Subject: Clamp-on inspection crawler for steel rods

We fit out inspection teams, and one of our customers runs a site with several hundred steel hanger, tie and guy rods. Today people on ropes check them by eye. We need a clamp-on crawler that travels along a rod and looks for cracks and corrosion all round it, under the paint. We expect to take 20 a year.

The rods are 20, 30 and 40 mm in diameter and stand at any angle up to vertical. Paint, rust and weld spatter stand up to 1.5 mm high. Flaws from 1 mm deep matter to us. Each reading needs its place along the rod, even if the drive slips. We can leave up to 120 mm unread beside an end fitting, and the crawler must stop there by itself.

One person in gloves puts it on anywhere along a rod, without tools. Changing to another rod size may be bench work. It may weigh 5.5 kg at most without its tether. Closed on the rod, it must stay within 180 mm of the rod's axis, because other steelwork runs alongside.

It should travel at about 3 m/min and carry 1 kg of tether, 10 m long. Our ground box supplies 24 V, with 2 A for the drive, through an M12 A-coded 12-contact connector. If power fails it must stay where it is. If it dies up there, we want to pull it back by the tether without harm. Work is outdoors in dry weather, with dew and rust dust.

This is a mid-priced instrument that our own workshop should be able to repair. We understand that you machine, cut and form sheet, print, mould and assemble electronics, and buy in castings, springs, rubber and surface treatment.

**Design reasoning**

**What the rod asks**

The worst case is a vertical climb. At the mass limit, 5.5 kg of crawler and 1 kg of tether weigh 6.5 × 9.81 = 64 N. I add 11 N for rolling loss and design for 75 N. The second case is a 1.5 mm scab passing under a roller. The third is a dead crawler being pulled home.

Flaws lie under paint, so a camera is out, and ultrasound wants a couplant on a dirty rod. I choose eddy current probes. They must surround the rod, and that settles the frame. A C-shaped body needs a slot of 43 mm to pass a coated 40 mm rod, which leaves about half the round without a fixed probe. I therefore split the body at the rod's axis, hinge it below and latch it above. One half drives and the other presses.

**Gripping without losing the centre**

Each half has two rollers, 74 mm apart. They are 40 mm across with a 150° V, so one set takes all three rods. A groove fitted to the rod would need new rollers for each size. The rubber-tyred rollers are driven and the nylon ones run free.

Each nylon roller sits in a yoke on two 6 mm pins. A hand knob pushes it through a spring of about 30 N/mm, shortened from 23 to 17.6 mm, which gives 162 N. Two jammed nuts on each spindle stop the knob there, so a gloved hand needs no feel for the force. With friction of 0.5, the two tyres hold 2 × 162 / cos 15° × 0.5 = 168 N. One driven roller would hold 84 N, too close to 75 N. Scabs on both sides of the rod squeeze the spring 3.1 mm more; its stop allows 3.2 mm, at 258 N.

The drive rollers must not float, or the rod would have no fixed place. In the V, 10 mm more diameter moves the rod's centre by 5 / cos 15° = 5.2 mm. The drive carrier is therefore set by 5.2 mm rings between its two feet and the end plate: two a foot for 20 mm rods, one for 30, none for 40. Two large disc-headed screws clamp it. Unused rings stay under their heads.

**Climbing and hanging**

On a 30 mm rod the rolling radius is 18 mm. The load asks 75 × 0.018 = 1.35 N m, and 1.38 N m on a 40 mm rod. A 24 V worm gear motor gives 1.8 N m. At 27 rpm the crawler does 3.0 to 3.1 m/min. A spur gearbox would hang on its brake alone, whereas the worm locks itself unless it is shaken. I leave out a slip clutch because it would weaken that hold.

The gearbox shaft drives the first roller shaft through a D bore, and a 3 mm pitch toothed belt drives the second. Each shaft runs in two 6801 bearings. At 258 N a roller puts about 129 N on each, before belt tension.

**Probes that ride on the rod**

A rigid ring of probes would have to clear the scab and the rod's shift, 1.5 + 1.55 = 3.05 mm sideways and 1.5 + 2.9 = 4.4 mm up and down. I want about 0.8 mm. So the probes sit in four quarter-ring jaws, two in each half, on frames that swing with the rod. Springs lay them on it, and ramps lift them over scabs. Sixteen probes of one fifth of the rod's diameter add up to 3.2 diameters, just over the round of 3.14. Each holds two coils in line, so that a change in distance reaches both alike.

The frames are 32 mm wide and the tyres leave 33.4 mm between them; this sets the 74 mm spacing. Distance is read from a magnet on one free roller, so drive slip does not enter it.

**Ends, lumps and tilt**

A scab under one drive roller moves the rod 1.55 mm there and tilts it. At the outer face of the near liner, 81 mm from the middle, that becomes 1.55 × 118 / 74 = 2.5 mm. At the far one it is 0.9 mm the other way. The liners' bores therefore leave 4.2 mm sideways in the pressing half and 2.6 mm in the driving half.

A scab under one flank of a V can also let the rod move up or down by as much as 1.5 / (2 × sin 15°) = 2.9 mm, and by 2.9 × 118 / 74 = 4.6 mm at the near liner. A second scab, under the opposite flank at the other rollers, adds 2.9 × 44 / 74 = 1.7 mm. With a scab in the liner that asks 4.6 + 1.7 + 1.5 = 7.8 mm, and 8.3 mm at the tip of the bumper before it, plus 0.5 mm of play. A bore with 2 mm there would be 5.8 mm short, so I leave 9 mm above and below the rod.

Before each liner stands half a ring of spring steel that presses an end switch. It follows the liner's bore, 0.3 mm wider, so it never scrapes what the liner passes. A lump that falls in those 0.3 mm can catch on the liner and stall the drive.

**Keeping the seam shut**

Two rollers at 258 N part the halves with 516 N. The hinge pin lies 64.2 mm below the rod and the draw bolt 70.6 mm above it, so the bolt sees 516 × 64.2 / 134.8 = 246 N. I set a bought toggle latch to 300 to 450 N; it is rated at 1,000 N. It passes dead centre by 2 mm, so even at 450 N a knock of 0.9 N m from other steelwork opens it and drops the crawler. A captive 5 mm pin must lock its lever. The lever's legs and the lug between them have the holes for it; how it is kept captive, and clear of lever and draw bolt while the latch opens, has to be worked out. Two 4 mm pins locate the halves.

**Making twenty a year**

Moulds and castings do not pay at this number. The end and side plates, carrier and yokes are milled from 6061, the plates with pockets to save mass. Skins are laser-cut 5052 sheet, 3 mm thick. Shafts, inserts and collars are turned. Probe frames and jaws are printed in PA12, since each rod size needs its own. Liners are milled from PA6. Latch, hinge, knobs, motor, belt, bearings and switches are bought.

**Wiring and putting together**

The M12 socket sits between the discs. The controller board lies in the driving half and the preamplifier in the other. Two 3.2 mm cables cross the seam just above the hinge, each in a loose bow between clips, with bends no tighter than three diameters. The plugs and fuses of these boards face down through hatches under printed covers.

The roller units are built first, then the drive carrier, which is drawn against its end plate. Side plates follow, with switches, liners and bumpers already on. The hinged floor and probe frames go in next, then the pressing half, the board covers, and the top plates with the latch. For another rod size, the liners, bumpers and probe frames are changed, the rings moved and the stop nuts reset by 5.2 mm for each 10 mm of rod diameter.

**Check against the request**

- Rods of 20, 30 and 40 mm with 1.5 mm of coat: met for an even coat, which leaves 4.2 - 1.55 - 1.5 = 1.1 mm in the liners. Scabs: missed inside the box, and to be tested. In the liners the worst tilt with a scab leaves only about 0.2 mm sideways; up and down 9 - 7.8 = 1.2 mm are left, less play. At the probes, scabs under the same flank of both drive rollers move the rod 2.9 mm up or down, and one more on the rod there asks 2.9 + 1.5 = 4.4 mm. A jaw opens only 2.9 mm and its frame leaves 4 mm. The jaw that the rod moves away from follows it by only 30 × sin 2° = 1 mm, so its probes then stand 1.9 mm further off and may miss flaws. On a 40 mm rod the nose of the carrier's deck leaves about 1.2 mm for a scab of 1.5. How jaws, frames and nose get that room has to be worked out. Lumps too tall for the jaws' 3 mm ramps can pass the high bores and strike the probes; whether the jaws survive a stall is to be tested.
- Flaws from 1 mm deep, all round: to be tested, bare and under 1.5 mm of paint, on a rod with notches of 0.5, 1 and 1.5 mm and a 1 mm pit. Neighbouring probes overlap by only about 2%. Long flaws: missed. A long even crack along the rod, or gradual corrosion, reaches both coils of a probe alike and shows at its ends at most; how to read the coils singly as well has to be worked out.
- Place of each reading despite drive slip: provided by the free roller; accuracy to be tested.
- Unread end: met. The bumper meets a fitting 87 mm from the middle. The whole round needs both probe rows, and the farther one lies 6 mm beyond the middle, so 93 mm of the 120 allowed is not fully read.
- Stopping by itself: to be tested. The switch opens when the bumper's tip has moved 0.5 × 73 / 22 = 1.7 mm, which leaves 3.4 mm to stop in. A fitting that stands less than 9.3 mm off the rod passes the tip; the sides of the bumper's bore feel it, from 2.9 mm on. On a 40 mm rod that side lies 50 mm from the bend, so it moves 0.5 × 50 / 22 = 1.1 mm and leaves 2.4 mm. A lump over 1.5 mm that still passes the bumper is ridden over, or stalls the drive, which the controller then cuts.
- One person, gloves, no tools: knobs and latch are worked by hand; to be tried on a rod.
- Mass: met by estimate for the crawler as modelled, and open with the brake, the stronger gearbox and a drive sized for scabs. I budgeted 4.0 kg; the pieces add up to nearer 4.6 kg, to be weighed. That leaves 0.9 kg for what those and a larger box add.
- Within 180 mm of the axis: met without the tether, with about 160 mm at the knobs when fully backed off. The tether's plug is not in the model. It and the cable's bend have about 75 mm beyond the socket, which calls for an angled plug, to be checked.
- 3 m/min with 1 kg of tether: met by calculation on a smooth rod, with 1.38 N m needed of 1.8. The 11 N of rolling loss in it is assumed and to be measured. Not shown over scabs: at a square 1.5 mm edge one roller asks 162 × 7.2 / 16.5 = 71 N more, in all 146 N or 2.6 N m. Two at once ask 217 N, and the tyres skid at 168 N. Rollers, springs and motor must be sized for that.
- 24 V, 2 A and M12: met with the motor as modelled. The motor takes 0.6 A running; its 2.5 A stall current is limited to 1.2 A. A motor sized for scabs and the brake must share the 2 A, which is still to be shown.
- Staying put without power: the tyres hold 168 N against 64 N. The worm's locking under vibration, and grip on a dewy rod, are to be tested. A shaken worm can creep, so the motor must get a spring-applied brake, which costs mass and room, as only about 14 mm are free between motor and side plate; a slippery rod would call for stiffer springs.
- Pulling it back dead without harm: missed. With the springs at 258 N the tyres skid at 267 N, which on a 40 mm rod puts 267 × 0.0184 = 4.9 N m into a gearbox with a peak of 3.6. It is a last resort, after which the gear motor must be checked. This stays open: the gearbox must be one that bears the skid torque, 4.9 N m or more, as measured on a dry rod, and the belt must bear half of it; the gearbox costs mass and room.
- Dry weather, dew and dust: the box is not sealed. Bearings and switches are sealed and the boards lacquered; to be tested.
- Mid price: not costed. Repair in the customer's workshop: to be tried. The plates are screwed, and motor, belt and bearings are catalogue parts, but the tyres are bonded to their hubs.

**What can still drop or jam it**

The locking pin, the brake, the stronger gearbox and the room for scabs at jaws, frames and carrier are not yet in the model that follows. All four hold up its release, and so do the push over scabs and the reading of long flaws.

design.py (build123d, millimetres) builds the pieces and their assembly, and ends with product, the parts list, where each made piece names the folder of its shop programs. Its other words: bodies: what moves as one, the first standing still; joins: how the copies of a body hold; joints: a tree, each at 0 in the pose drawn; stops: copies that meet at the end of a range; couples: gears, screws, belts and cables; followers: pushed along until they touch; springs: their two ends; cables: drawn only; order: each copy with the way it comes from, and how far; show: about six seconds of the product at work; limbs: a latch, tab or flap that bends as part of its piece; yearly: how many are made in a year; spec: the ratings, loads, sizes and flows of such a product; drives: what moves each axis; tools: tool points with their payload. Part 1 of 3:

FILE: design.py
"""Clamp-on rod inspection crawler.

A split box that is latched round a steel rod. The drive half (-y) holds two rubber V rollers and their worm gear
motor; the grip half (+y) holds two sprung nylon rollers, set by the knobs. Four jaws with eddy current probes ride
on the rod between the roller stations. The rod runs along x; heights are counted from its axis.
"""
import math

from build123d import *


# ---------------------------------------------------------------- threads and fits
PITCH = {3: 0.5, 4: 0.7, 5: 0.8, 6: 1, 8: 1.25}  # ISO metric coarse
CLEAR = {3: 3.4, 4: 4.5, 5: 5.5, 6: 6.6}  # clearance holes
PILOT = 3  # pitches that a blind hole is drilled past its thread
SINK_D, SUNK = 8, 0.05  # countersink for DIN 965 M4, and how far the head lies under the face
EDGE, LEAD = 0.3, 0.5  # broken edge, lead-in chamfer
CLIP_T, CLIP_SLOT = 1, 1.1  # DIN 472 bore circlips and their grooves
CLIP_GROOVE = {16: 16.8, 21: 22}
CLIP_SHAPE = {16: (3.8, 2, 1.7, 4.2), 21: (4.2, 2.4, 2, 5.2)}  # height of the lugs, width of the back, plier holes, gap
JOURNAL, IDLE_JOURNAL, SEAT_PLAY = 0.01, 0.008, 0.01  # ball bearings: the turning inner rings are pressed on, k5 to m5; the outer rings slide into H7 seats
DOWEL_PRESS, SLIP, REAM_END = 0.02, 0.03, 1  # reamers under and over the nominal size; the drill goes past the reamer

# ---------------------------------------------------------------- rods
# Each size of rod has its own set of four liners, four bumpers and two cassettes. The set for ROD_D is fitted; the others are kept in the case.
ROD_SIZES, ROD_D, ROD_SCAB = (20, 30, 40), 30, 1.5  # paint, rust and spatter may stand so high on a rod
ROD_L, ROD_LEAD, ROD_NOTCHES, ROD_NOTCH_W = 170, 2, ((-28, 0.5), (-10, 1), (8, 1.5)), 2  # reference rod: place and depth of its notches
ROD_PIT, ROD_PIT_D, ROD_PIT_DEEP = 27, 2, 1  # and a pit, which runs midway between the tracks of two coils

# ---------------------------------------------------------------- box
BOX_X, HALF_Y = 156, 100
BOX_Z = 120
END_T, SIDE_T, SKIN_T = 12, 10, 3
SEAM_GAP, SEAM_BEVEL, END_GAP = 0.3, 1.2, 0.4  # of each face plate
TOP = BOX_Z / 2
INNER_Y, INNER_Z = HALF_Y - END_T, TOP - SKIN_T
SKIN_W = INNER_Y - SEAM_GAP - END_GAP
SCREW_X, SCREW_Y = (BOX_X - SIDE_T) / 2, (31, 71)
FACE_SCREWS = [(s * SCREW_X, y) for s in (-1, 1) for y in SCREW_Y]
CORNER_Z = 35  # screws between end and side plates
CORNER_SCREWS = [(s * SCREW_X, z) for s in (-1, 1) for z in (-CORNER_Z, CORNER_Z)]
EDGE_THREAD = 9
STATION_X = 37
STATIONS = (-STATION_X, STATION_X)
PAD_T, FLOOR_T, PAD_W = 8, 4, 28  # end plates are pocketed, with a pad at each station
END_POCKET, POCKET_R = (130, 106), 5.5
PAD_Y = HALF_Y - PAD_T
NOTCH_R, WEB_T, SIDE_RIM, NOTCH_RIM = 34, 3, 14, 10  # rod opening and pocket of the side plates
SEAM_PIN_D, SEAM_PIN_L, SEAM_PIN_OUT, SEAM_PIN_Z, SEAM_HOLE_D = 4, 12, 4, 49, 4.5
SEAM_PIN_IN, SEAM_HOLE_L = SEAM_PIN_L - SEAM_PIN_OUT + 1, SEAM_PIN_OUT + 2
REED_D, REED_L, REED_Z, REED_WAY, MAGNET_D, MAGNET_T, GLUE = 6, 25, 39.5, 40, 6, 3, 0.1  # box-closed switch
EYE_X, EYE_Z, EYE_THREAD, EYE_L = -71.5, -16, 5, 10  # an eye in each end plate, for a bridle that pulls close to the rod
SOCKET_Z, SOCKET_HOLE = -18, 16.2  # M12 panel socket with M16 x 1.5 thread, between the discs
LINER_FLANGE, LINER_T, LINER_LEAD, LINER_PLAY, LINER_SPLIT, LINER_SCREW_R, LINER_SCREW_ANGLE = 88, 3, 1, 0.1, 0.3, 39, 50
# The drive rollers are rigid: a scab under one tilts the rod, by 2.5 into the grip half at the near liners and by 0.9 into the drive half at the far ones.
# A scab under one flank of a V lets the rod rise or sink, with a second one by 6.3 at the liners and 6.8 at the bumpers' tips.
LINER_GAP, DRIVE_EASE, GRIP_EASE, LINER_RISE = 2, 0.6, 2.2, 7  # the bore leaves room for all that and for a scab in the liner too
# A bumper stands before each liner: half a ring on a spring leaf, which presses an end switch. Nothing else stands out so far along the rod.
BUMPER_T, BUMPER_EASE, BUMPER_RING, BUMPER_SPLIT, BUMPER_W, BUMPER_R = 0.8, 0.3, 5.5, 0.8, 24, 2  # its bore is wider than the liner's, and never scrapes the rod
BUMPER_BEND, BUMPER_ANGLE, BUMPER_BEND_R, BUMPER_LEG, BUMPER_LEG_L, BUMPER_END = 73, 4, 4, 2.5, 12, 87  # two legs are its spring; under 10 N lays it flat on the liner
BUMPER_SCREWS = [(83, s * 7.5) for s in (-1, 1)]
SWITCH_Y, SWITCH_HOLE, SWITCH_L, SWITCH_AF, SWITCH_NUT_T, SWITCH_STROKE = 51, 8.2, 12, 10, 2.5, 2  # it opens at 0.5, and the bumper presses it 1.5


def polar(radius, angle):
    return radius * math.cos(math.radians(angle)), radius * math.sin(math.radians(angle))


LINER_SCREWS = [polar(LINER_SCREW_R, s * LINER_SCREW_ANGLE) for s in (-1, 1)]

# hinge and skids
HINGE_L, HINGE_LEAF, HINGE_T, HINGE_PIN, HINGE_DROP, HINGE_OPEN = 125, 25, 2, 4, 4.2, 110
HINGE_SCREW_X, HINGE_SCREW_Y = 48, 17
HINGE_SCREWS = [(s * HINGE_SCREW_X, HINGE_SCREW_Y) for s in (-1, 0, 1)]
SKID_H, SKID_HEEL, SKID_TOE = 14, 2, 3
AXIS_Z = SKID_H + TOP
LOOP_D, LOOP_X, CLIP_X, CLIP_Y, P_CLIP_T, P_CLIP_W = 3.2, 62, 52, 30, 1.2, 10  # the two cables that cross the seam, and their clips
CLIP_SCREWS = [(s * CLIP_X, CLIP_Y) for s in (-1, 1)]
BOW_X, BOW_Y, CABLE_BEND = 34, 10, 3  # each lies in a bow between its two clips; no cable is bent tighter than three diameters

# ---------------------------------------------------------------- rollers
ROLLER_D, ROLLER_W, ROOT_D, VEE = 40, 30, 34, 150
FLANK = math.radians(90 - VEE / 2)
VEE_W = (ROLLER_D - ROOT_D) / math.tan(FLANK)
ROLLER_Y = round(ROOT_D / 2 + ROD_D / 2 / math.cos(FLANK), 1)
ROLLING_R = ROOT_D / 2 + ROD_D / 2 * math.sin(FLANK) * math.tan(FLANK)
FORK, FORK_DEPTH, END_PLAY = 16, 21.5, 0.2  # half the room between a roller's bearings; play along its shaft
BEARING_W = 5
SEAT_Z = FORK + BEARING_W
SET_Z, FLAT_DEEP, FLAT_L = 11, 1, 6  # M4 set screws of the pressure rollers, and the shafts' flats
TYRE_SQUEEZE = 0.3  # rubber of 90 Shore A gives so much under the grip springs

# ---------------------------------------------------------------- grip
KNOB_D, KNOB_Y, KNOB_HUB, KNOB_CONE, KNOB_RIM, KNOB_DOME = 45, 130, 24, 5.5, 11.5, 1.5
KNOB_LOBES, FLUTE_D, FLUTE_DEEP, KNOB_THREAD = 10, 8, 3, 8
SPINDLE_D, THREAD_LEAD, KNOB_OUT = 8, 0.8, 11.5
# yoke, spring, cup and stops
YOKE_W, YOKE_Z, YOKE_SEAT, YOKE_LIP = 26, 27, 16, 14  # seats for 688 bearings
SUPPORT_D, SUPPORT_T = 15.9, 1.5  # a ring under the lower bearing keeps the circlip's lugs off all that turns
YOKE_SHOULDER, YOKE_CLIP_Z = SEAT_Z + END_PLAY / 2, -SEAT_Z - SUPPORT_T
SPRING_BORE, SPRING_FLOOR = 21, 23.5
SPRING_D, SPRING_WIRE, SPRING_COILS, SPRING_FREE, SPRING_L = 17, 2.3, 3, 23, 17.6  # 30 N/mm, 162 N as set
SQUEEZE, OVERTRAVEL, YOKE_CLEAR = 3, 2 * ROD_SCAB + 0.2, 1  # the spring yields to a scab on each side of the rod, with 258 N at most
CUP_T, CUP_BORE, CUP_PLAY, THRUST_D, THRUST_T, NOSE_D, NOSE_L = 1.5, 17.5, 0.1, 19.8, 2, 5, 3
CUP_Y = SPRING_FLOOR + SPRING_L + CUP_T
RING_Y = CUP_Y + THRUST_T + SQUEEZE
YOKE_BACK = PAD_Y - YOKE_CLEAR - ROLLER_Y - KNOB_OUT + SQUEEZE
GUIDE_D, GUIDE_L, GUIDE_Z, GUIDE_WAY, GUIDE_END = 6, 45, 21, 6.5, 11
BUSH_D, BUSH_L, BUSH_BORE, BUSH_PRESS = 8, 20, 6.1, 0.04
INSERT_D, INSERT_PRESS, INSERT_NOSE, INSERT_FLANGE, INSERT_T, INSERT_L = 12, 0.04, 11.8, 18, 2, 14
INSERT_RECESS = INSERT_FLANGE + 0.4
SPINDLE_Y = ROLLER_Y + CUP_Y
SPINDLE_L = KNOB_Y + KNOB_THREAD - SPINDLE_Y
BACK_STOP_D, BACK_STOP, RELIEF_D, RELIEF_W = 11, PAD_Y - KNOB_OUT - SPINDLE_Y, 6.2, 2  # the spindle's collar, and the thread's relief
STOP_Y, STOP_NUT_AF, STOP_NUT_T = PAD_Y + INSERT_L, 13, 4  # two ISO 4035 nuts, jammed, set the spring and take the hand's torque
KNOB_IN = KNOB_Y - STOP_Y - 2 * STOP_NUT_T  # the nuts are set by this gap to the knob: 16 for ROD_D, a size ring less for 20 and more for 40
IDLE_SHAFT_D, IDLE_SPIGOT, IDLE_COLLAR, IDLE_SHAFT_TOP = 8, 10.4, 10, 27.5

# ---------------------------------------------------------------- drive
DISC_D, DISC_T, DISC_R, DISC_Y = 36, 8, 1.5, 118
COLLAR_D, COLLAR_RIM = 35, 2
# carrier and all that it holds
DISC_BOSS_D, DISC_BOSS_L, DISC_THREAD, STUD_L, CARRIER_THREAD = 12, 8, 10, 45, 16
SIZE_RING_D, SIZE_RING_T = 20, 5.2  # one ring for 10 mm of rod diameter: two lie inside for 20, one for 30, none for 40
DISC_SPRING_D, DISC_SPRING_BORE, DISC_SPRING_T, DISC_SPRING_FREE, DISC_SPRING_L = 12.5, 6.2, 0.7, 1, 0.8  # DIN 2093 A; it keeps 600 N on the disc's thread
COLLAR_L = DISC_Y - HALF_Y - SIZE_RING_T
LOCATOR_D, LOCATOR_L, LOCATOR_Z, LOCATOR_HOLE, LOCATOR_DEEP = 5, 24, 15, 5.1, 18
CARRIER_TOP, CARRIER_BOTTOM, CARRIER_WALL, CARRIER_SEAT, CARRIER_LIP = 23, -24, 33, 21, 18  # seats for 6801 bearings
CARRIER_BACK = PAD_Y - SIZE_RING_T - ROLLER_Y
LEG_X, LEG_Z, WINDOW_W = (29, 45), -9, 52
PLATE_SCREWS, PLATE_PINS = [[(s * x, -27) for s in (-1, 1)] for x in (43.5, 32.5)]
PLATE_PIN_D, PLATE_PIN_L, PLATE_THREAD = 4, 16, 10
PLATE_OUTLINE = [(-50.5, 13.5, 12), (-50.5, -CARRIER_WALL, 5), (50.5, -CARRIER_WALL, 5), (50.5, 13.5, 12), (27, 13.5, 10), (15, 7, 12), (-15, 7, 12), (-27, 13.5, 10)]
CARRIER_OUTLINE = [(-50.5, 13.5, 12), (-50.5, -CARRIER_WALL, 10), (-LEG_X[1], -CARRIER_BACK, 2), (-LEG_X[0], -CARRIER_BACK, 2),
                   (-LEG_X[0], -CARRIER_WALL, 8.5), (LEG_X[0], -CARRIER_WALL, 8.5), (LEG_X[0], -CARRIER_BACK, 2), (LEG_X[1], -CARRIER_BACK, 2),
                   (63, -10, 12), (50, 23.4, 6), (37, 23.4, 6), (15, 8, 12), (-15, 8, 12), (-27, 13.5, 10)]
HUB_D, HUB_SPIGOT, DRIVE_SHAFT_D, STUB_D = 28, 14.5, 12, 8  # the shafts' collars are as wide as the spigots
GEARBOX, GEARBOX_END, MOTOR_D, MOTOR_L, MOTOR_TURN = (58, 40, 33), 18, 31.5, 52, 20  # 58 x 40 worm gear motor
MOTOR_SHAFT, MOTOR_OUT, MOTOR_FLAT_L, MOTOR_BOSS, MOTOR_THREAD = 8, 15, 12, 13, 6
MOTOR_HOLES = [(x, y) for x in (-35, 13) for y in (-15, 15)]
MOTOR_PLACE = Pos(STATION_X, 0, CARRIER_TOP) * Rot(0, 0, MOTOR_TURN) * Rot(180, 0, 0)
MOTOR_SCREWS = [tuple((MOTOR_PLACE * Pos(*p)).position)[:2] for p in MOTOR_HOLES]
MOTOR_HEAD_D, MOTOR_HEAD_L, MOTOR_BOSS_H, MOTOR_PILOT = 8, 2.4, 1, MOTOR_BOSS + 0.02
DECK_STEP_Y = CARRIER_SEAT / 2 + 3  # from here the deck's nose is cut back to the seat of its screw, clear of the largest rod and its paint
D_PLAY, D_MOUTH, D_CHIP_ROOM = 0.05, 1.2, 2.5  # the hollow shaft's D bore: play a side, its round mouth, and the drilled hole beyond the broach
D_BORE, D_FLAT, D_END = MOTOR_SHAFT + 2 * D_PLAY, MOTOR_SHAFT / 2 - FLAT_DEEP + D_PLAY, D_MOUTH + MOTOR_FLAT_L
KEY_W, KEY_L, KEY_Z, KEY_IN_SHAFT, KEY_IN_HUB = 4, 10, -5, 2.5, 1.8  # DIN 6885
TEETH, TOOTH_PITCH, BELT_TEETH, BELT_W, BELT_BACK, BELT_LAND = 30, 3, 80, 9, 0.8, 0.38  # HTD 3M
BELT_TOOTH = [(0.35, 1.15), (0.65, 0.94), (0.88, 0.55), (1.1, 0)]
PULLEY_OD, PULLEY_FLANGE, PULLEY_CHEEK, PULLEY_HUB, PULLEY_HUB_L, PULLEY_L = 27.89, 32, 1.2, 20, 7.5, 20.2
PITCH_R = TEETH * TOOTH_PITCH / (2 * math.pi)
IDLER_D, IDLER_SPACER_D, IDLER_SPACER_BORE, IDLER_SPACER_L, IDLER_SLOT = 16, 8, 5.2, 2.5, 5  # two 625 bearings on the belt's back
IDLER_SCREW_L, IDLER_HEAD, HEAD_SLOT = 25, 3.5, (8, 8.2)  # a slot holds the hexagon head while the nut is tightened
BELT_Z = CARRIER_BOTTOM - IDLER_SPACER_L - BEARING_W
PULLEY_TOP = BELT_Z + (PULLEY_L - PULLEY_HUB_L) / 2
PULLEY_SET_Z = PULLEY_TOP - PULLEY_L + PULLEY_HUB_L / 2


def belt_run(y):
    """The slope and length of the belt's two back runs, with the idler at y behind the rollers."""
    across, radii = math.hypot(STATION_X, y), PITCH_R + IDLER_D / 2 + BELT_BACK
    return math.asin(radii / across) - math.atan2(y, STATION_X), math.sqrt(across**2 - radii**2)


def idler_place():
    """Where the idler takes up all of the belt."""
    near, far = 0, PITCH_R + IDLER_D / 2
    for _ in range(40):
        slope, run = belt_run(y := (near + far) / 2)
        length = 2 * (STATION_X + run + PITCH_R * (math.pi + slope) + (IDLER_D / 2 + BELT_BACK) * slope)
        near, far = (y, far) if length > BELT_TEETH * TOOTH_PITCH else (near, y)
    return y


IDLER_Y = idler_place()

# ---------------------------------------------------------------- sensors and boards
# A cassette is a frame that swings on two arms and carries two jaws on one pin, like a clothes peg. Each jaw is a quarter ring that fits the rod.
# Within the jaws' travel, the springs seat all four on the rod, so every probe has the same lift-off; a scab lifts them by their ramps.
CASSETTE_W, CASSETTE_SPLIT, FRAME_IN, FRAME_OUT, FRAME_WEB = 32, 1.8, 4, 10, 2  # the frame's cheeks run round the rod between these two distances
JAW_W, JAW_T, JAW_PLAY, OUTER_RAMP, INNER_RAMP = 24, 6.5, 0.3, 3, 2.4
JAW_EASE = 0.2  # its radius is a coat of paint more than the rod's, so that it rides on its middle
COIL_L, COIL_H, COIL_PLAY, COIL_SKIN, COIL_PITCH, ROW_X = 5, 5, 0.2, 0.8, 45, 6  # a probe is two coils, one behind the other; it sits on the floor of a blind pocket
STAGGER, FINGER_IN, JAW_SPLIT = COIL_PITCH / 4, 0.6, 8  # the two rows are turned against each other, and end in fingers that reach past those of the next jaw
COILS = [(s * ROW_X, (k + 0.5) * COIL_PITCH + s * STAGGER) for s in (-1, 1) for k in range(2)]
JAW_PIN_D, JAW_PIN_OUT, JAW_HOLE, JAW_PIN_PRESS, KNUCKLE_D = 4, 15, 4.1, 0.08, 7.5
TAIL_L, TAIL_W, TAIL_T, TAIL_ARM, TAIL_PEG = 16, 6, 3, 8, (4.4, 1.5)  # a spring between the tails lays each jaw on the rod with 1.9 N
HEAD_H, HEAD_T, JAW_SHUT, JAW_OPEN = 22, 3, 2, 5.5  # two windows in the frame's head stop the tails
POST_W, POST_L, POST_H, POST_SCREW_Y = JAW_W, 36, 9, 33
POST_SCREWS, POST_TOP = [(0, HINGE_SCREW_Y), (0, POST_SCREW_Y)], POST_H - INNER_Z
ARM_W, ARM_IN, ARM_GUSSET = 8, JAW_W / 2 + JAW_PLAY, 3
SWING_Y, SWING_Z = CASSETTE_SPLIT + ARM_W / 2, POST_TOP - ARM_W / 2
SHOULDER_D, SHOULDER_L, SHOULDER_THREAD, SHOULDER_HEAD, SHOULDER_HOLE = 4, 6, 7, 7, 4.1  # two are the pivot, the third is a stop
TOE_X, TOE_Y, TOE_W, TOE_UP, TOE_DOWN, TOE_HOLE, TOE_SEAT = 5, 25, 8, 0.5, 1.7, (6, 4.8), 1.5  # the bar between the arms' toes, and its room to each stop
TOE_LOW, TOE_HIGH = POST_TOP + TOE_DOWN, POST_TOP + SHOULDER_L - TOE_UP
SWING_IN, SWING_OUT = [round(math.degrees(gap / (TOE_Y + width / 2 - SWING_Y)), 2) for gap, width in ((TOE_UP, SHOULDER_HEAD), (TOE_DOWN, TOE_W))]  # 1.1 and 3.8 mm at the rod
FLOAT_D, FLOAT_WIRE, FLOAT_COILS, FLOAT_FREE, FLOAT_L, FLOAT_HOLE = 6, 0.6, 5, 14, 10, 6.4  # 5.8 N under the toe, 2.1 N on the rod
FLOAT_DEEP = FLOAT_L - TOE_DOWN - TOE_SEAT
TAIL_Y = FLOAT_L / 2
COIL_LEAD_D, TERMINAL_Z, TERMINAL, TAG_D, TAG_OUT, TAG_PITCH, TAG_SLOT = 0.5, -37.5, (ARM_W, 20, 1.5), 0.6, 2.5, 2, 1.6  # the terminal lies on one arm, and its tags reach through it
TAGS = [(0, (3.5 - k) * TAG_PITCH) for k in range(8)]
COIL_PLUG = (18, 4.5, 8)  # JST PH; it lies at the seam, where a hand reaches it in the open box


def coil_w(rod):
    """Sixteen probes side by side are wider than the rod is round."""
    return rod / 5


def jaw_pin(rod):
    return rod / 2 + JAW_PIN_OUT


# The plugs, the fuses and the programming header are on the boards' undersides. They face out through three hatches in each floor plate, under a cover.
BOARD, BOARD_T, BOARD_Y, BOARD_R, BOARD_HOLE = (110, 34), 1.6, 66, 2, 3.2
STANDOFF_D, STANDOFF_L, STANDOFF_X = 4.2, 10, 24
BOARD_HOLES = [(s * STANDOFF_X, y) for s in (-1, 1) for y in (-12.5, 12.5)]
STANDOFFS = [(x, BOARD_Y + y) for x, y in BOARD_HOLES]
HATCH_X, HATCH_Y, HATCH_R, HATCH_BAR = 65.5, 43, 3, 11  # open toward the end plate, so that no lead is threaded through; the bars between them carry the board
COVER_WALL, COVER_DEEP, COVER_PLAY, COVER_R = 1.6, 11.5, 0.3, 3  # it lies between the skids, which stand 0.9 over it
COVER_BOSS, COVER_WELL, COVER_SEAT, DRAIN_D = 9.4, 6.2, 3.5, 3
BOARD_Z = STANDOFF_L - TOP
PLUG_PITCH, PLUG_W, PLUG_H = 2.5, 5.75, 9.8  # JST XH
PLUG_WAYS = (2, 3, 4, 6, 7, 8)  # on one board, leads of different kinds have different counts: seven for a coil cable, eight for the loop
END_PLUG_X = LOOP_X - 2 * CABLE_BEND * LOOP_D
PLUGS = {"left": (-47.5, 12, 0), "right": (47.5, 12, 0), "left end": (-END_PLUG_X, -4, 90), "right end": (END_PLUG_X, -4, 90),
         "tether": (0, 6, 180), "middle": (0, -1, 0), "back": (0, 12, 0)}
ENCODER_BOARD, ENCODER_Y, ENCODER_PLUG, ENCODER_SPACER = (28, 42), 12, (0, 28, 0), 3
ENCODER_HOLES, ENCODER_THREAD = [(-9.5, 16), (9.5, 16)], 7
ENCODER_MAGNET_T = 2.5  # the chip hangs under its board, 1.4 over the magnet, in 50 mT

# ---------------------------------------------------------------- bought latch: y from the seam; heights over the face
LATCH_T, LATCH_R = 2.5, 2.5
PIVOT, TRUNNION, TEE = (6, 12.6), (19, 10.6), (-56.5, 10.6)  # the bolt lies 2 past dead centre, and the latch is stretched 0.19 on its way there
LEVER_OPEN, LEVER_HEEL, BOLT_LIFT = 150, 4.5, 160
HANDLE_W, HANDLE_L, HANDLE_KINK, HANDLE_H, HANDLE_LIFT = 31, 92, 66, 9.5, 5
RIVET_D, RIVET_SET, PIVOT_HOLE, WASHER_T, SIDE_PLAY = 5, 1, 5.1, 1, 0.1
EAR_X = HANDLE_W / 2 + SIDE_PLAY + WASHER_T
BASE_W, BASE_FRONT, EAR_END, BASE_LEFT, BASE_RIGHT = 41, 0.5, 21, 39, 62
EAR_OUTLINE = [(BASE_FRONT, 0), (EAR_END, 0), (EAR_END, 13.5, 2), (9, 20, 6), (BASE_FRONT, 20, 5)]
LUG_X, LUG_START, LUG_H, SAFETY_PIN = 0.5, 44, 18.5, (53, 10)
LUG_OUTLINE = [(LUG_START, 0), (BASE_RIGHT, 0), (BASE_RIGHT, LUG_H, 7), (LUG_START, LUG_H, 7)]
BASE_BUTTONS, BASE_SINKS = [(-9, 7), (9, 7)], [(-11, 30.5), (11, 48.5)]
BACKING_T, BACKING_RIM = 4, 6
TRUNNION_D, TRUNNION_L, TRUNNION_FLAT, TRUNNION_PIN, TRUNNION_PIN_L = 12, 25, 0.6, 5, 10
BOLT_D, BOLT_HOLE, BOLT_TAIL, BOLT_THREAD, LOCK_NUT_AF, LOCK_NUT_L = 6, 6.1, 15, 34, 12, 8  # the bolt slides in the trunnion, and its self-locking nut sets it steplessly
NUT_SEAT = LOCK_NUT_AF + 4
BOLT_REACH = TRUNNION[0] - TEE[0]
TEE_D, TEE_L, TEE_SEAT = 9, 40, 1.3
KEEPER_W, KEEPER_T, KEEPER_FRONT, KEEPER_BACK, KEEPER_BEVEL, KEEPER_R = 42, 6, -31, -67, 2, 3
HOOK_R, HOOK_MOUTH, HOOK_GAP, TONGUE_W, TONGUE_END = 10, 10.2, 15, 12, -71
HOOK_BACK = TEE[0] + TEE_D / 2
KEEPER_SCREWS = [(0, -39), (-14.5, -60), (14.5, -60)]  # from inside

UPWARD, DOWNWARD = (Align.CENTER, Align.CENTER, Align.MIN), (Align.CENTER, Align.CENTER, Align.MAX)
DOWN, TURN = Rot(180, 0, 0), Rot(0, 0, 180)
TO_X, FROM_X, TO_Y, FROM_Y = Rot(0, 90, 0), Rot(0, -90, 0), Rot(-90, 0, 0), Rot(90, 0, 0)  # where +z then points


# ================================================================ features
def outline(points, plane=Plane.XY):
    """A polygon; a third number rounds that corner."""
    with BuildSketch() as sketch:
        with BuildLine():
            Polyline(*[p[:2] for p in points], close=True)
        make_face()
        for x, y, *radius in points:
            if radius:
                fillet(sketch.vertices().sort_by_distance((x, y, 0))[0], radius[0])
    return plane * sketch.sketch


def turned(points):
    """Revolves a half section (radius, z) about z."""
    revolve(outline(points, Plane.XZ), Axis.Z)


def bore(d, depth, start=0):
    """A round hole along -z of each location."""
    with Locations((0, 0, -start)):
        Cylinder(d / 2, depth - start, align=DOWNWARD, mode=Mode.SUBTRACT)


def lead_in(d, size=LEAD):
    Cone(d / 2, d / 2 + size, size, align=DOWNWARD, mode=Mode.SUBTRACT)


def tapped(d, depth):
    """A blind thread and the drilled hole beyond it."""
    bore(d, depth)
    bore(d - PITCH[d], depth + PILOT * PITCH[d])


def drilled(d, depth):
    """A blind hole that ends in the drill's point."""
    bore(d, depth)
    with Locations((0, 0, -depth)):
        Cone(0, d / 2, 0.3 * d, align=DOWNWARD, mode=Mode.SUBTRACT)


def reamed(d, depth):
    """A blind reamed hole and the drilled hole beyond it."""
    bore(d, depth)
    bore(round(d - 0.2, 1), depth + REAM_END)


def countersunk(depth):
    bore(CLEAR[4], depth)
    lead_in(CLEAR[4], (SINK_D - CLEAR[4]) / 2)


def bearing_seat(depth, lip_end):
    """For a 6801; the lip touches only its outer ring."""
    bore(CARRIER_SEAT + SEAT_PLAY, depth)
    bore(CARRIER_LIP, lip_end)
    lead_in(CARRIER_SEAT + SEAT_PLAY, EDGE)


def flat(radius, z, length=FLAT_L):
    """A flat for a set screw, on the +y side of a shaft."""
    with Locations((0, radius, z)):
        Box(3 * radius, 2 * FLAT_DEEP, length, mode=Mode.SUBTRACT)


def bent_up(x, side, profile):
    """A flange of the latch base: its inner face stands at x, and it is bent up toward side."""
    t, r, high = LATCH_T, LATCH_R, max(p[1] for p in profile)
    root = x - side * r
    with BuildPart() as flange:
        section = [(root, 0), (x + side * t, 0), (x + side * t, high), (x, high), (x, t), (root, t)]
        extrude(outline(section, Plane.XZ), amount=BOX_X, both=True)
        fillet(flange.edges().filter_by(Axis.Y).sort_by_distance((x + side * t, 0, 0))[0], r + t - 1e-3)
        fillet(flange.edges().filter_by(Axis.Y).sort_by_distance((x, 0, t))[0], r - 1e-3)
        extrude(outline(profile, Plane.YZ), amount=BOX_X, both=True, mode=Mode.INTERSECT)
    return flange.part


# ================================================================ box
def face_plate(plain=(), from_inside=()):
    """The seam lies at y = 0, the inner face on z = 0."""
    with BuildPart() as plate:
        with Locations((0, SEAM_GAP)):
            Box(BOX_X, SKIN_W, SKIN_T, align=(Align.CENTER, Align.MIN, Align.MIN))
        chamfer(plate.edges().group_by(Axis.Z)[-1].sort_by(Axis.Y)[0], SEAM_BEVEL)
        with Locations(*[(x, y, SKIN_T) for x, y in FACE_SCREWS]):
            countersunk(SKIN_T)
        for place in plain:
            with Locations((*place, SKIN_T)):
                bore(CLEAR[4], SKIN_T)
        for place in from_inside:
            with Locations(Pos(*place) * DOWN):
                countersunk(SKIN_T)
    return plate.part


def make_latch_plate():
    return face_plate(plain=BASE_BUTTONS + BASE_SINKS)


def make_keeper_plate():
    return face_plate(from_inside=[(-x, -y) for x, y in KEEPER_SCREWS])


def floor_outline():
    edge, near, far = SEAM_GAP + SKIN_W, STANDOFF_X - HATCH_BAR / 2, STANDOFF_X + HATCH_BAR / 2
    right = [(BOX_X / 2, SEAM_GAP), (BOX_X / 2, edge), (HATCH_X, edge, 1), (HATCH_X, HATCH_Y, HATCH_R), (far, HATCH_Y, HATCH_R),
             (far, edge, HATCH_R), (near, edge, HATCH_R), (near, HATCH_Y, HATCH_R)]
    return right + [(-x, *rest) for x, *rest in right[::-1]]


def make_hinge_plate():
    with BuildPart() as plate:
        extrude(outline(floor_outline()), amount=SKIN_T, dir=(0, 0, 1))
        with Locations(*FACE_SCREWS, *HINGE_SCREWS, *CLIP_SCREWS, (0, POST_SCREW_Y)):
            Hole(CLEAR[4] / 2)
        with Locations(*STANDOFFS):
            Hole(STANDOFF_D / 2)
    return plate.part


def make_board_cover():
    """A tray under the hatches of a floor plate, with room for the cables' bends; its rim lies on z = 0."""
    front, back, high = HATCH_Y - COVER_WALL - COVER_PLAY, INNER_Y + COVER_WALL + COVER_PLAY, COVER_DEEP + COVER_WALL
    with BuildPart() as cover:
        with BuildSketch() as rim:
            with Locations((0, (front + back) / 2)):
                RectangleRounded(BOX_X - 2 * (SIDE_T + COVER_PLAY), back - front, COVER_R)
        extrude(amount=-high)
        chamfer(cover.edges().group_by(Axis.Z)[0], 1)
        with BuildSketch():
            add(rim.sketch)
            offset(amount=-COVER_WALL)
        extrude(amount=-COVER_DEEP, mode=Mode.SUBTRACT)
        with Locations(*STANDOFFS):
            Cylinder(COVER_BOSS / 2, high, align=DOWNWARD)
            Hole(CLEAR[3] / 2)
            bore(COVER_WELL, high, COVER_SEAT)
        with Locations(*[(x, BOARD_Y) for x in (-LOOP_X, 0, LOOP_X)]):
            Hole(DRAIN_D / 2)
    return cover.part


def end_pockets():
    """The deep pockets of an end plate, between and beside its pads: middle and width of each."""
    outer = END_POCKET[0] / 2 - STATION_X - PAD_W / 2
    return [(0, 2 * STATION_X - PAD_W), *[(s * (END_POCKET[0] - outer) / 2, outer) for s in (-1, 1)]]


def end_plate():
    """What both end plates share. The outer face lies on z = 0; y is up."""
    with BuildPart() as plate:
        Box(BOX_X, BOX_Z, END_T, align=UPWARD)
        with BuildSketch(Plane.XY.offset(PAD_T)):
            RectangleRounded(*END_POCKET, POCKET_R)
        extrude(amount=END_T, mode=Mode.SUBTRACT)
        with BuildSketch(Plane.XY.offset(FLOOR_T)):
            for x, width in end_pockets():
                with Locations((x, 0)):
                    RectangleRounded(width, END_POCKET[1], POCKET_R)
        extrude(amount=END_T, mode=Mode.SUBTRACT)
        with Locations(*[Pos(*p) * DOWN for p in CORNER_SCREWS]):
            countersunk(END_T)
    return plate.part


def make_knob_end_plate():
    with BuildPart() as plate:
        add(end_plate())
        with Locations(*[(x, 0, PAD_T) for x in STATIONS]):
            bore(INSERT_D, PAD_T)
            bore(INSERT_RECESS, INSERT_T)
            with Locations((0, -GUIDE_Z), (0, GUIDE_Z)):
                bore(GUIDE_D - DOWEL_PRESS, PAD_T)
                lead_in(GUIDE_D, EDGE)
        with Locations((EYE_X, EYE_Z)):
            Hole(EYE_THREAD / 2)
    return plate.part


def make_disc_end_plate():
    with BuildPart() as plate:
        add(end_plate())
        with Locations(*[(x, 0, PAD_T) for x in STATIONS]):
            bore(CLEAR[6], PAD_T)
            with Locations((0, LOCATOR_Z)):
                bore(LOCATOR_D - DOWEL_PRESS, PAD_T)
                lead_in(LOCATOR_D, EDGE)
        with Locations((-EYE_X, EYE_Z)):
            Hole(EYE_THREAD / 2)
        with Locations((0, SOCKET_Z)):
            Hole(SOCKET_HOLE / 2)
    return plate.part


def side_outline(hand=1):
    """hand is -1 for a mirrored plate."""
    with BuildSketch() as sketch:
        with Locations((hand * INNER_Y / 2, 0)):
            Rectangle(INNER_Y, 2 * INNER_Z)
        Circle(NOTCH_R, mode=Mode.SUBTRACT)
    return sketch.sketch


def side_pocket(hand=1):
    with BuildSketch() as sketch:
        with Locations((hand * (INNER_Y + SIDE_RIM) / 2, 0)):
            Rectangle(INNER_Y - 3 * SIDE_RIM, 2 * (INNER_Z - SIDE_RIM))
        Circle(NOTCH_R + NOTCH_RIM, mode=Mode.SUBTRACT)
        fillet(sketch.vertices().filter_by(lambda v: abs(v.Y) > 1), POCKET_R)
    return sketch.sketch


def side_plate(drive, front):
    """The rod's axis is z and the outer face lies on z = 0; x runs away from the seam and y is up."""
    middle = SIDE_T / 2
    with BuildPart() as plate:
        extrude(side_outline(), amount=SIDE_T)
        extrude(Pos(0, 0, WEB_T) * side_pocket(), amount=SIDE_T, mode=Mode.SUBTRACT)
        with Locations(*[Pos(x, s * INNER_Z, middle) * way for x in SCREW_Y for s, way in ((1, TO_Y), (-1, FROM_Y))]):
            tapped(4, EDGE_THREAD)
        with Locations(*[Pos(INNER_Y, s * CORNER_Z, middle) * TO_X for s in (-1, 1)]):
            tapped(4, EDGE_THREAD)
        with Locations(*LINER_SCREWS, *BUMPER_SCREWS):
            Hole(3 / 2)
        with Locations((SWITCH_Y, 0)):
            Hole(SWITCH_HOLE / 2)
        with Locations(Pos(0, SEAM_PIN_Z, middle) * FROM_X):
            if drive:
                drilled(SEAM_PIN_D - DOWEL_PRESS, SEAM_PIN_IN)
            else:
                drilled(SEAM_HOLE_D, SEAM_HOLE_L)
            lead_in(SEAM_PIN_D if drive else SEAM_HOLE_D)
        if front:
            with Locations(Pos(0, REED_Z, middle) * FROM_X):
                drilled(*((REED_D + GLUE, REED_WAY) if drive else (MAGNET_D + GLUE, MAGNET_T + LEAD)))
        if drive != front:
            mirror(about=Plane.YZ, mode=Mode.REPLACE)
    return plate.part


def make_drive_front_side():
    return side_plate(drive=True, front=True)


def make_drive_rear_side():
    return side_plate(drive=True, front=False)


def make_grip_front_side():
    return side_plate(drive=False, front=True)


def make_grip_rear_side():
    return side_plate(drive=False, front=False)


def rod_way(rod, ease, more=0):
    """The opening in which the rod passes a liner, or one that is wider by more all round."""
    radius = rod / 2 + LINER_GAP + more
    with BuildSketch() as slot:
        RectangleRounded(2 * (radius + ease), 2 * (radius + LINER_RISE), radius)
    return slot.sketch


def half_liner(rod, ease):
    outer = NOTCH_R - LINER_PLAY
    with BuildPart() as liner:
        turned([(0, -LINER_T), (LINER_FLANGE / 2, -LINER_T), (LINER_FLANGE / 2, 0), (outer, 0), (outer, SIDE_T), (0, SIDE_T)])
        extrude(rod_way(rod, ease), amount=SIDE_T, both=True, mode=Mode.SUBTRACT)
        chamfer(liner.faces().sort_by(Axis.Z)[0].inner_wires()[0].edges(), LINER_LEAD)
        split(bisect_by=Plane.YZ.offset(LINER_SPLIT))
        with Locations(*LINER_SCREWS):
            Hole(CLEAR[3] / 2)
    return liner.part


def make_liner(rod=ROD_D):
    return half_liner(rod, DRIVE_EASE)


def make_grip_liner(rod=ROD_D):
    return half_liner(rod, GRIP_EASE)


def bumper_outline(rod, ease):
    ahead = (Align.MIN, Align.CENTER)
    with BuildSketch() as sketch:
        add(rod_way(rod, ease, BUMPER_EASE + BUMPER_RING))
        RectangleRounded(BUMPER_END, BUMPER_W, BUMPER_R, align=ahead)
        fillet(sketch.vertices().filter_by(lambda v: abs(abs(v.Y) - BUMPER_W / 2) < 0.01 and v.X < SWITCH_Y), BUMPER_RING)
        add(rod_way(rod, ease, BUMPER_EASE), mode=Mode.SUBTRACT)
        with Locations((BUMPER_SPLIT, 0)):
            Rectangle(BUMPER_END, BOX_Z, align=ahead, mode=Mode.INTERSECT)
        fillet(sketch.vertices().group_by(Axis.X)[0], BUMPER_T)
        with Locations((BUMPER_BEND, 0)):
            RectangleRounded(BUMPER_LEG_L, BUMPER_W - 2 * BUMPER_LEG, BUMPER_R, mode=Mode.SUBTRACT)
        with Locations(*BUMPER_SCREWS):
            Circle(CLEAR[3] / 2, mode=Mode.SUBTRACT)
    return sketch.sketch


def bumper(rod, ease):
    """Its root lies on z = 0, level with the liner's flange; x runs away from the seam, and the ring stands off toward +z."""
    slope, t = math.tan(math.radians(BUMPER_ANGLE)), BUMPER_T
    inside = BUMPER_BEND + t * math.tan(math.radians(BUMPER_ANGLE / 2))
    side = [(BUMPER_END, 0), (BUMPER_END, t), (inside, t, BUMPER_BEND_R), (0, t + inside * slope), (0, BUMPER_BEND * slope), (BUMPER_BEND, 0, BUMPER_BEND_R + t)]
    with BuildPart() as leaf:
        extrude(outline(side, Plane.XZ), amount=BOX_Z / 2, both=True)
        extrude(bumper_outline(rod, ease), amount=SIDE_T, both=True, mode=Mode.INTERSECT)
    return leaf.part


def make_drive_bumper(rod=ROD_D):
    return bumper(rod, DRIVE_EASE)


def make_grip_bumper(rod=ROD_D):
    return bumper(rod, GRIP_EASE)


def skid_outline():
    """The bevels of two skids meet when the box is wide open."""
    slope = math.tan(math.radians(HINGE_OPEN / 2))
    heel = SKID_HEEL * slope
    return [(heel, 0), (heel, -HINGE_DROP - SKID_HEEL), ((SKID_H - HINGE_DROP) * slope, -SKID_H), (INNER_Y, -SKID_H, SKID_TOE), (INNER_Y, 0)]


def make_skid():  # guards the hinge
    with BuildPart() as skid:
        extrude(outline(skid_outline(), Plane.YZ), amount=SIDE_T / 2, both=True)
        with Locations(*[Pos(0, y, -SKID_H) * DOWN for y in SCREW_Y]):
            countersunk(SKID_H)
    return skid.part


# ================================================================ latch: bought, but for its backing plate
def base_outline():
    """The part of the latch base that stays flat, with a relief at the end of each bend."""
    root, edge, lug, relief = EAR_X - LATCH_R, BASE_W / 2, LUG_X + LATCH_R, LATCH_T
    right = [(root, BASE_FRONT), (root, EAR_END), (root - relief / 2, EAR_END, 1), (root - relief / 2, EAR_END + relief, 1), (edge, EAR_END + relief, 1.5)]
    back = [(edge, BASE_RIGHT, 2), (lug, BASE_RIGHT), (lug, LUG_START), (lug + relief / 2, LUG_START, 1), (lug + relief / 2, BASE_LEFT, 2), (-edge, BASE_LEFT, 2)]
    return right + back + [(-x, *rest) for x, *rest in right[::-1]]


def make_latch_base():
    with BuildPart() as base:
        extrude(outline(base_outline()), amount=LATCH_T, dir=(0, 0, 1))
        add([bent_up(EAR_X, 1, EAR_OUTLINE), bent_up(-EAR_X, -1, EAR_OUTLINE), bent_up(LUG_X, -1, LUG_OUTLINE)])
        with Locations(Pos(0, *PIVOT) * TO_X, Pos(0, *SAFETY_PIN) * TO_X):
            Hole(PIVOT_HOLE / 2)
        with Locations(*[(*p, LATCH_T) for p in BASE_BUTTONS]):
            bore(CLEAR[4], LATCH_T)
        with Locations(*[(*p, LATCH_T) for p in BASE_SINKS]):
            countersunk(LATCH_T)
    return base.part


def handle_outline():
    """A leg from the side, about the pivot. Its foot rests on the base when shut, its heel when open."""
    foot = LATCH_T - PIVOT[1]
    rise = LATCH_R - math.sqrt(LATCH_R**2 - (HANDLE_W / 2 - EAR_X + LATCH_R) ** 2)
    heel = Vector(-LEVER_HEEL, foot + rise).rotate(Axis.Z, -LEVER_OPEN)
    low, tip = foot + 2, HANDLE_L - 8
    return [(HANDLE_L, low + HANDLE_LIFT + HANDLE_H), (tip, low + HANDLE_LIFT + HANDLE_H, 6), (HANDLE_KINK, low + HANDLE_H, 6), (heel.X, heel.Y),
            (-8.3, 3, 5), (-7, -6.3, 5), (6, -6.3, 10), (19, foot), (30, foot), (HANDLE_KINK, low, 10), (tip, low + HANDLE_LIFT, 6), (HANDLE_L, low + HANDLE_LIFT)]


HANDLE_HOLES = [(y - PIVOT[0], z - PIVOT[1]) for y, z in (PIVOT, TRUNNION, SAFETY_PIN)]


def make_latch_handle():
    outer, inner = HANDLE_W / 2, HANDLE_W / 2 - LATCH_T
    plan = [(outer, -HANDLE_W), (outer, HANDLE_L, LATCH_R + LATCH_T), (-outer, HANDLE_L, LATCH_R + LATCH_T), (-outer, -HANDLE_W),
            (-inner, -HANDLE_W), (-inner, HANDLE_L - LATCH_T, LATCH_R), (inner, HANDLE_L - LATCH_T, LATCH_R), (inner, -HANDLE_W)]
    with BuildPart() as handle:
        extrude(outline(plan), amount=HANDLE_W, both=True)
        extrude(outline(handle_outline(), Plane.YZ), amount=HANDLE_W, both=True, mode=Mode.INTERSECT)
        with Locations(*[Pos(0, *place) * TO_X for place in HANDLE_HOLES]):
            Hole(PIVOT_HOLE / 2)
        with Locations(Pos(inner, 0) * FROM_X, Pos(-inner, 0) * TO_X):
            lead_in(PIVOT_HOLE, RIVET_SET)
    return handle.part


TRUNNION_HOLE = TRUNNION_PIN_L - (HANDLE_W - TRUNNION_L) / 2 + LEAD


def make_trunnion():
    with BuildPart() as trunnion:
        Cylinder(TRUNNION_D / 2, TRUNNION_L)
        chamfer(trunnion.edges().filter_by(GeomType.CIRCLE), LEAD)
        with Locations(Pos(0, 0, TRUNNION_L / 2), Pos(0, 0, -TRUNNION_L / 2) * DOWN):
            bore(TRUNNION_PIN - DOWEL_PRESS, TRUNNION_HOLE)
        with Locations((0, TRUNNION_D / 2, 0)):
            Box(TRUNNION_D, 2 * TRUNNION_FLAT, NUT_SEAT, mode=Mode.SUBTRACT)  # seat of the lock nut
        with Locations(TO_Y):
            Hole(BOLT_HOLE / 2)
    return trunnion.part


BOLT_L = BOLT_TAIL + BOLT_REACH - TEE_D / 2 + TEE_SEAT


def make_draw_bolt():
    """From its threaded tail at z = 0 to the end that is welded to the T bar."""
    with BuildPart() as bolt:
        Cylinder(BOLT_D / 2, BOLT_L, align=UPWARD)
        chamfer(bolt.edges().filter_by(GeomType.CIRCLE), LEAD)
    return bolt.part


def make_tee_bar():
    with BuildPart() as bar:
        Cylinder(TEE_D / 2, TEE_L)
        chamfer(bar.edges().filter_by(GeomType.CIRCLE), LEAD)
        with Locations(Pos(0, TEE_D / 2) * TO_Y):
            bore(BOLT_HOLE, TEE_SEAT)  # seat of the draw bolt
    return bar.part


def keeper_outline():
    """The part of the keeper's base that carries the hooks."""
    half, tongue, foot = KEEPER_W / 2, TONGUE_W / 2, TEE[0] + HOOK_R
    return [(half, foot), (-half, foot), (-half, KEEPER_BACK, KEEPER_R), (-tongue, KEEPER_BACK, 1.6), (-tongue, TONGUE_END, 2),
            (tongue, TONGUE_END, 2), (tongue, KEEPER_BACK, 1.6), (half, KEEPER_BACK, KEEPER_R)]


def make_keeper():
    half = KEEPER_W / 2
    with BuildPart() as keeper:
        with BuildSketch():
            with Locations((0, KEEPER_FRONT)):
                RectangleRounded(KEEPER_W, KEEPER_FRONT - KEEPER_BACK, KEEPER_R, align=(Align.CENTER, Align.MAX))
        extrude(amount=KEEPER_T)
        chamfer(keeper.edges().group_by(Axis.Z)[-1], KEEPER_BEVEL)  # the bevel runs round the front and the sides, as far as the hooks
        extrude(outline(keeper_outline()), amount=KEEPER_T, dir=(0, 0, 1))
        with BuildSketch(Plane.YZ.offset(HOOK_GAP / 2), Plane.YZ.offset(-half)) as hook:
            with Locations(TEE):
                Circle(HOOK_R)
                Rectangle(HOOK_R, TEE[1], align=(Align.MIN, Align.MAX))
            with Locations((HOOK_BACK, KEEPER_T)):
                RectangleRounded(3 * HOOK_R, HOOK_MOUTH, TEE_D / 2, align=(Align.MAX, Align.MIN), mode=Mode.SUBTRACT)
            with Locations((TEE[0], KEEPER_T)):
                Rectangle(4 * HOOK_R, 2 * HOOK_R, align=(Align.CENTER, Align.MAX), mode=Mode.SUBTRACT)
            fillet(hook.vertices().sort_by(Axis.X)[0], 1)
        extrude(amount=half - HOOK_GAP / 2)
        with Locations(*[(*p, KEEPER_T) for p in KEEPER_SCREWS]):
            bore(4, KEEPER_T)
    return keeper.part


def backing_outline():
    with BuildSketch() as sketch:
        Polygon(*BASE_BUTTONS, *BASE_SINKS[::-1], align=None)
        offset(amount=BACKING_RIM)
    return sketch.sketch


def make_backing_plate():
    with BuildPart() as plate:
        extrude(backing_outline(), amount=BACKING_T)
        with Locations(*BASE_BUTTONS, *BASE_SINKS):
            Hole(4 / 2)
    return plate.part


# ================================================================ grip
YOKE_OUTLINE = [(YOKE_W / 2, YOKE_BACK), (-YOKE_W / 2, YOKE_BACK), (-YOKE_W / 2, -YOKE_W / 2, 12), (YOKE_W / 2, -YOKE_W / 2, 12)]

def make_yoke():
    """About its roller's middle; +y is toward the knob."""
    with BuildPart() as yoke:
        extrude(outline(YOKE_OUTLINE), amount=YOKE_Z, both=True)
        with Locations((0, FORK_DEPTH)):
            Box(YOKE_W, YOKE_BACK, 2 * (FORK + END_PLAY), align=(Align.CENTER, Align.MAX, Align.CENTER), mode=Mode.SUBTRACT)
        Hole(YOKE_LIP / 2)
        with Locations(Pos(0, 0, -YOKE_Z) * DOWN):  # both seats in one bore, with a shoulder above and a circlip below
            bore(YOKE_SEAT + SEAT_PLAY, YOKE_Z + YOKE_SHOULDER)
            bore(CLIP_GROOVE[YOKE_SEAT], YOKE_Z + YOKE_CLIP_Z, YOKE_Z + YOKE_CLIP_Z - CLIP_SLOT)
            lead_in(YOKE_SEAT + SEAT_PLAY)
        with Locations((0, 0, YOKE_Z)):
            lead_in(YOKE_LIP)
        with Locations(Pos(0, YOKE_BACK) * TO_Y):
            bore(SPRING_BORE, YOKE_BACK - SPRING_FLOOR)
            bore(CLIP_GROOVE[SPRING_BORE], YOKE_BACK - RING_Y, YOKE_BACK - RING_Y - CLIP_SLOT)
            lead_in(SPRING_BORE, EDGE)
            with Locations((0, -GUIDE_Z), (0, GUIDE_Z)):
                reamed(BUSH_D, BUSH_L + 1)
                bore(GUIDE_WAY, YOKE_BACK - GUIDE_END)
                lead_in(BUSH_D)
        with Locations(*[(*p, YOKE_Z) for p in ENCODER_HOLES]):
            tapped(3, ENCODER_THREAD)
    return yoke.part


def tread(over=0):
    """The rollers' outside from below upward: a V between two lands."""
    r, w = ROLLER_D / 2 + over, ROLLER_W / 2
    return [(r - LEAD, -w), (r, LEAD - w), (r, -VEE_W / 2), (ROOT_D / 2 + over, 0), (r, VEE_W / 2), (r, w - LEAD), (r - LEAD, w)]


def roller_section(bore_d, spigot_d, outside, top=FORK):
    """A roller with a spigot that meets only the inner ring of its bearing; its upper end may stop short, at a collar."""
    r, s, w = (bore_d + SLIP) / 2, spigot_d / 2, ROLLER_W / 2
    spigot = [(s, w), (s, top)] if top > w else []
    return [(r, EDGE - FORK), (r + EDGE, -FORK), (s, -FORK), (s, -w), *outside, *spigot, (r + EDGE, top), (r, top - EDGE)]


def make_pressure_roller():
    with BuildPart() as roller:
        turned(roller_section(IDLE_SHAFT_D, IDLE_SPIGOT, tread()))
        with Locations(Pos(0, ROLLER_D / 2, SET_Z) * TO_Y):
            bore(4, ROLLER_D / 2)
    return roller.part


def make_pressure_shaft():
    """It is pressed through the upper bearing, which stands on the roller, down to its collar; the lower bearing is pressed on to the roller."""
    r, c = (IDLE_SHAFT_D + IDLE_JOURNAL) / 2, IDLE_COLLAR / 2
    with BuildPart() as shaft:
        turned([(0, -SEAT_Z), (r - EDGE, -SEAT_Z), (r, EDGE - SEAT_Z), (r, SEAT_Z), (c, SEAT_Z), (c, IDLE_SHAFT_TOP - EDGE), (c - EDGE, IDLE_SHAFT_TOP), (0, IDLE_SHAFT_TOP)])
        flat(IDLE_SHAFT_D / 2, SET_Z)
        with Locations((0, 0, IDLE_SHAFT_TOP)):
            bore(MAGNET_D + GLUE, ENCODER_MAGNET_T)
    return shaft.part


def make_spindle():
    """The thrust face lies on z = 0. M8 from the collar, which stops on the insert, to the end that is locked into the knob."""
    r, n, relief = SPINDLE_D / 2, NOSE_D / 2, RELIEF_D / 2
    with BuildPart() as spindle:
        turned([(0, -NOSE_L), (n - LEAD, -NOSE_L), (n, LEAD - NOSE_L), (n, 0), (THRUST_D / 2, 0), (THRUST_D / 2, THRUST_T), (BACK_STOP_D / 2, THRUST_T),
                (BACK_STOP_D / 2, BACK_STOP), (relief, BACK_STOP), (relief, BACK_STOP + RELIEF_W), (r, BACK_STOP + RELIEF_W),
                (r, SPINDLE_L - THREAD_LEAD), (r - THREAD_LEAD, SPINDLE_L), (0, SPINDLE_L)])
    return spindle.part


CUP_L, CUP_HOLE = CUP_T + SPRING_L - OVERTRAVEL, NOSE_D + 0.2


def make_spring_cup():
    """Its back lies on z = 0; its rim meets the yoke before the spring is solid."""
    r, hole = (SPRING_BORE - CUP_PLAY) / 2, CUP_HOLE / 2
    with BuildPart() as cup:
        turned([(hole, 0), (r - EDGE, 0), (r, EDGE), (r, CUP_L - LEAD), (r - LEAD, CUP_L), (CUP_BORE / 2, CUP_L), (CUP_BORE / 2, CUP_T), (hole, CUP_T)])
    return cup.part


def make_threaded_insert():
    """Its knurled seat is pressed into the end plate from inside."""
    r, nose = (INSERT_D + INSERT_PRESS) / 2, INSERT_NOSE / 2
    with BuildPart() as insert:
        turned([(SPINDLE_D / 2, 0), (INSERT_FLANGE / 2, 0), (INSERT_FLANGE / 2, INSERT_T), (r, INSERT_T), (r, PAD_T - LEAD), (nose, PAD_T),
                (nose, INSERT_L - EDGE), (nose - EDGE, INSERT_L), (SPINDLE_D / 2, INSERT_L)])
    return insert.part


def tube(outer, inner, length, edge=0):
    with BuildPart() as part:
        Cylinder(outer / 2, length, align=UPWARD)
        if edge:
            chamfer(part.edges().filter_by(GeomType.CIRCLE), edge)
        if inner:
            Hole(inner / 2)
    return part.part


def make_guide_bush():
    return tube(BUSH_D + BUSH_PRESS, BUSH_BORE, BUSH_L, EDGE)


def make_support_ring():
    return tube(SUPPORT_D, YOKE_LIP, SUPPORT_T)


def make_grip_spring():
    return tube(SPRING_D, SPRING_D - 2 * SPRING_WIRE, SPRING_L)


# ================================================================ drive
def make_disc():
    """The pale head of a carrier screw; its boss points to -z, into the collar."""
    r, b = DISC_D / 2, DISC_BOSS_D / 2
    with BuildPart() as disc:
        turned([(0, -DISC_BOSS_L), (b - LEAD, -DISC_BOSS_L), (b, LEAD - DISC_BOSS_L), (b, 0), (r - EDGE, 0), (r, EDGE), (r, DISC_T, DISC_R), (0, DISC_T)])
        with Locations(Pos(0, 0, -DISC_BOSS_L) * DOWN):
            tapped(6, DISC_THREAD)
    return disc.part


COLLAR_BORE, COLLAR_BORE_L = DISC_SPRING_D + 0.3, DISC_BOSS_L + DISC_SPRING_L


def make_disc_collar():
    """A thrust collar under the disc, with the disc spring in its recess; its wide face lies on z = 0."""
    hole, recess = CLEAR[6] / 2, COLLAR_BORE / 2
    with BuildPart() as collar:
        turned([(recess, 0), (COLLAR_D / 2, 0), (COLLAR_D / 2, -COLLAR_RIM), (SIZE_RING_D / 2, -COLLAR_L), (hole, -COLLAR_L), (hole, -COLLAR_BORE_L), (recess, -COLLAR_BORE_L)])
    return collar.part


def make_size_ring():
    return tube(SIZE_RING_D, CLEAR[6], SIZE_RING_T, EDGE)


def make_carrier():
    """About the middle between its rollers: a deck for the motor, two posts, and two legs that stand on the end plate."""
    with BuildPart() as carrier:
        extrude(outline(CARRIER_OUTLINE, Plane.XY.offset(-FORK)), amount=CARRIER_TOP + FORK, dir=(0, 0, 1))
        with Locations((0, -FORK_DEPTH)):
            Box(BOX_X, HALF_Y, 2 * FORK, align=(Align.CENTER, Align.MIN, Align.CENTER), mode=Mode.SUBTRACT)
        Box(WINDOW_W, HALF_Y, 2 * FORK, mode=Mode.SUBTRACT)
        with Locations((0, -CARRIER_WALL, LEG_Z)):
            Box(BOX_X, HALF_Y, BOX_Z, align=(Align.CENTER, Align.MAX, Align.MAX), mode=Mode.SUBTRACT)
        with Locations((0, DECK_STEP_Y, FORK)):
            Box(BOX_X, HALF_Y, MOTOR_HEAD_L, align=Align.MIN, mode=Mode.SUBTRACT)
        with Locations(Pos(-STATION_X, 0, FORK) * DOWN):
            bearing_seat(BEARING_W, CARRIER_TOP - FORK)
        with Locations(Pos(STATION_X, 0, FORK) * DOWN):
            bearing_seat(BEARING_W, CARRIER_TOP - FORK - MOTOR_BOSS_H)
        with Locations((STATION_X, 0, CARRIER_TOP)):
            bore(MOTOR_PILOT, MOTOR_BOSS_H)  # bored in line with the seat; the gearbox's boss centres in it
            lead_in(MOTOR_PILOT, EDGE)
        with Locations(*[Pos(x, -CARRIER_BACK) * FROM_Y for x in STATIONS]):
            tapped(6, CARRIER_THREAD)
            with Locations((0, LOCATOR_Z)):
                bore(LOCATOR_HOLE, LOCATOR_DEEP)
                lead_in(LOCATOR_HOLE)
        with Locations(*[Pos(*p, FORK) * DOWN for p in MOTOR_SCREWS]):
            bore(CLEAR[4], CARRIER_TOP - FORK)
            bore(MOTOR_HEAD_D, MOTOR_HEAD_L)
        with Locations(*[Pos(*p, -FORK) * DOWN for p in PLATE_SCREWS]):
            tapped(5, PLATE_THREAD)
        with Locations(*[Pos(*p, -FORK) * DOWN for p in PLATE_PINS]):
            reamed(PLATE_PIN_D - DOWEL_PRESS, PLATE_THREAD)
            lead_in(PLATE_PIN_D, EDGE)
    return carrier.part
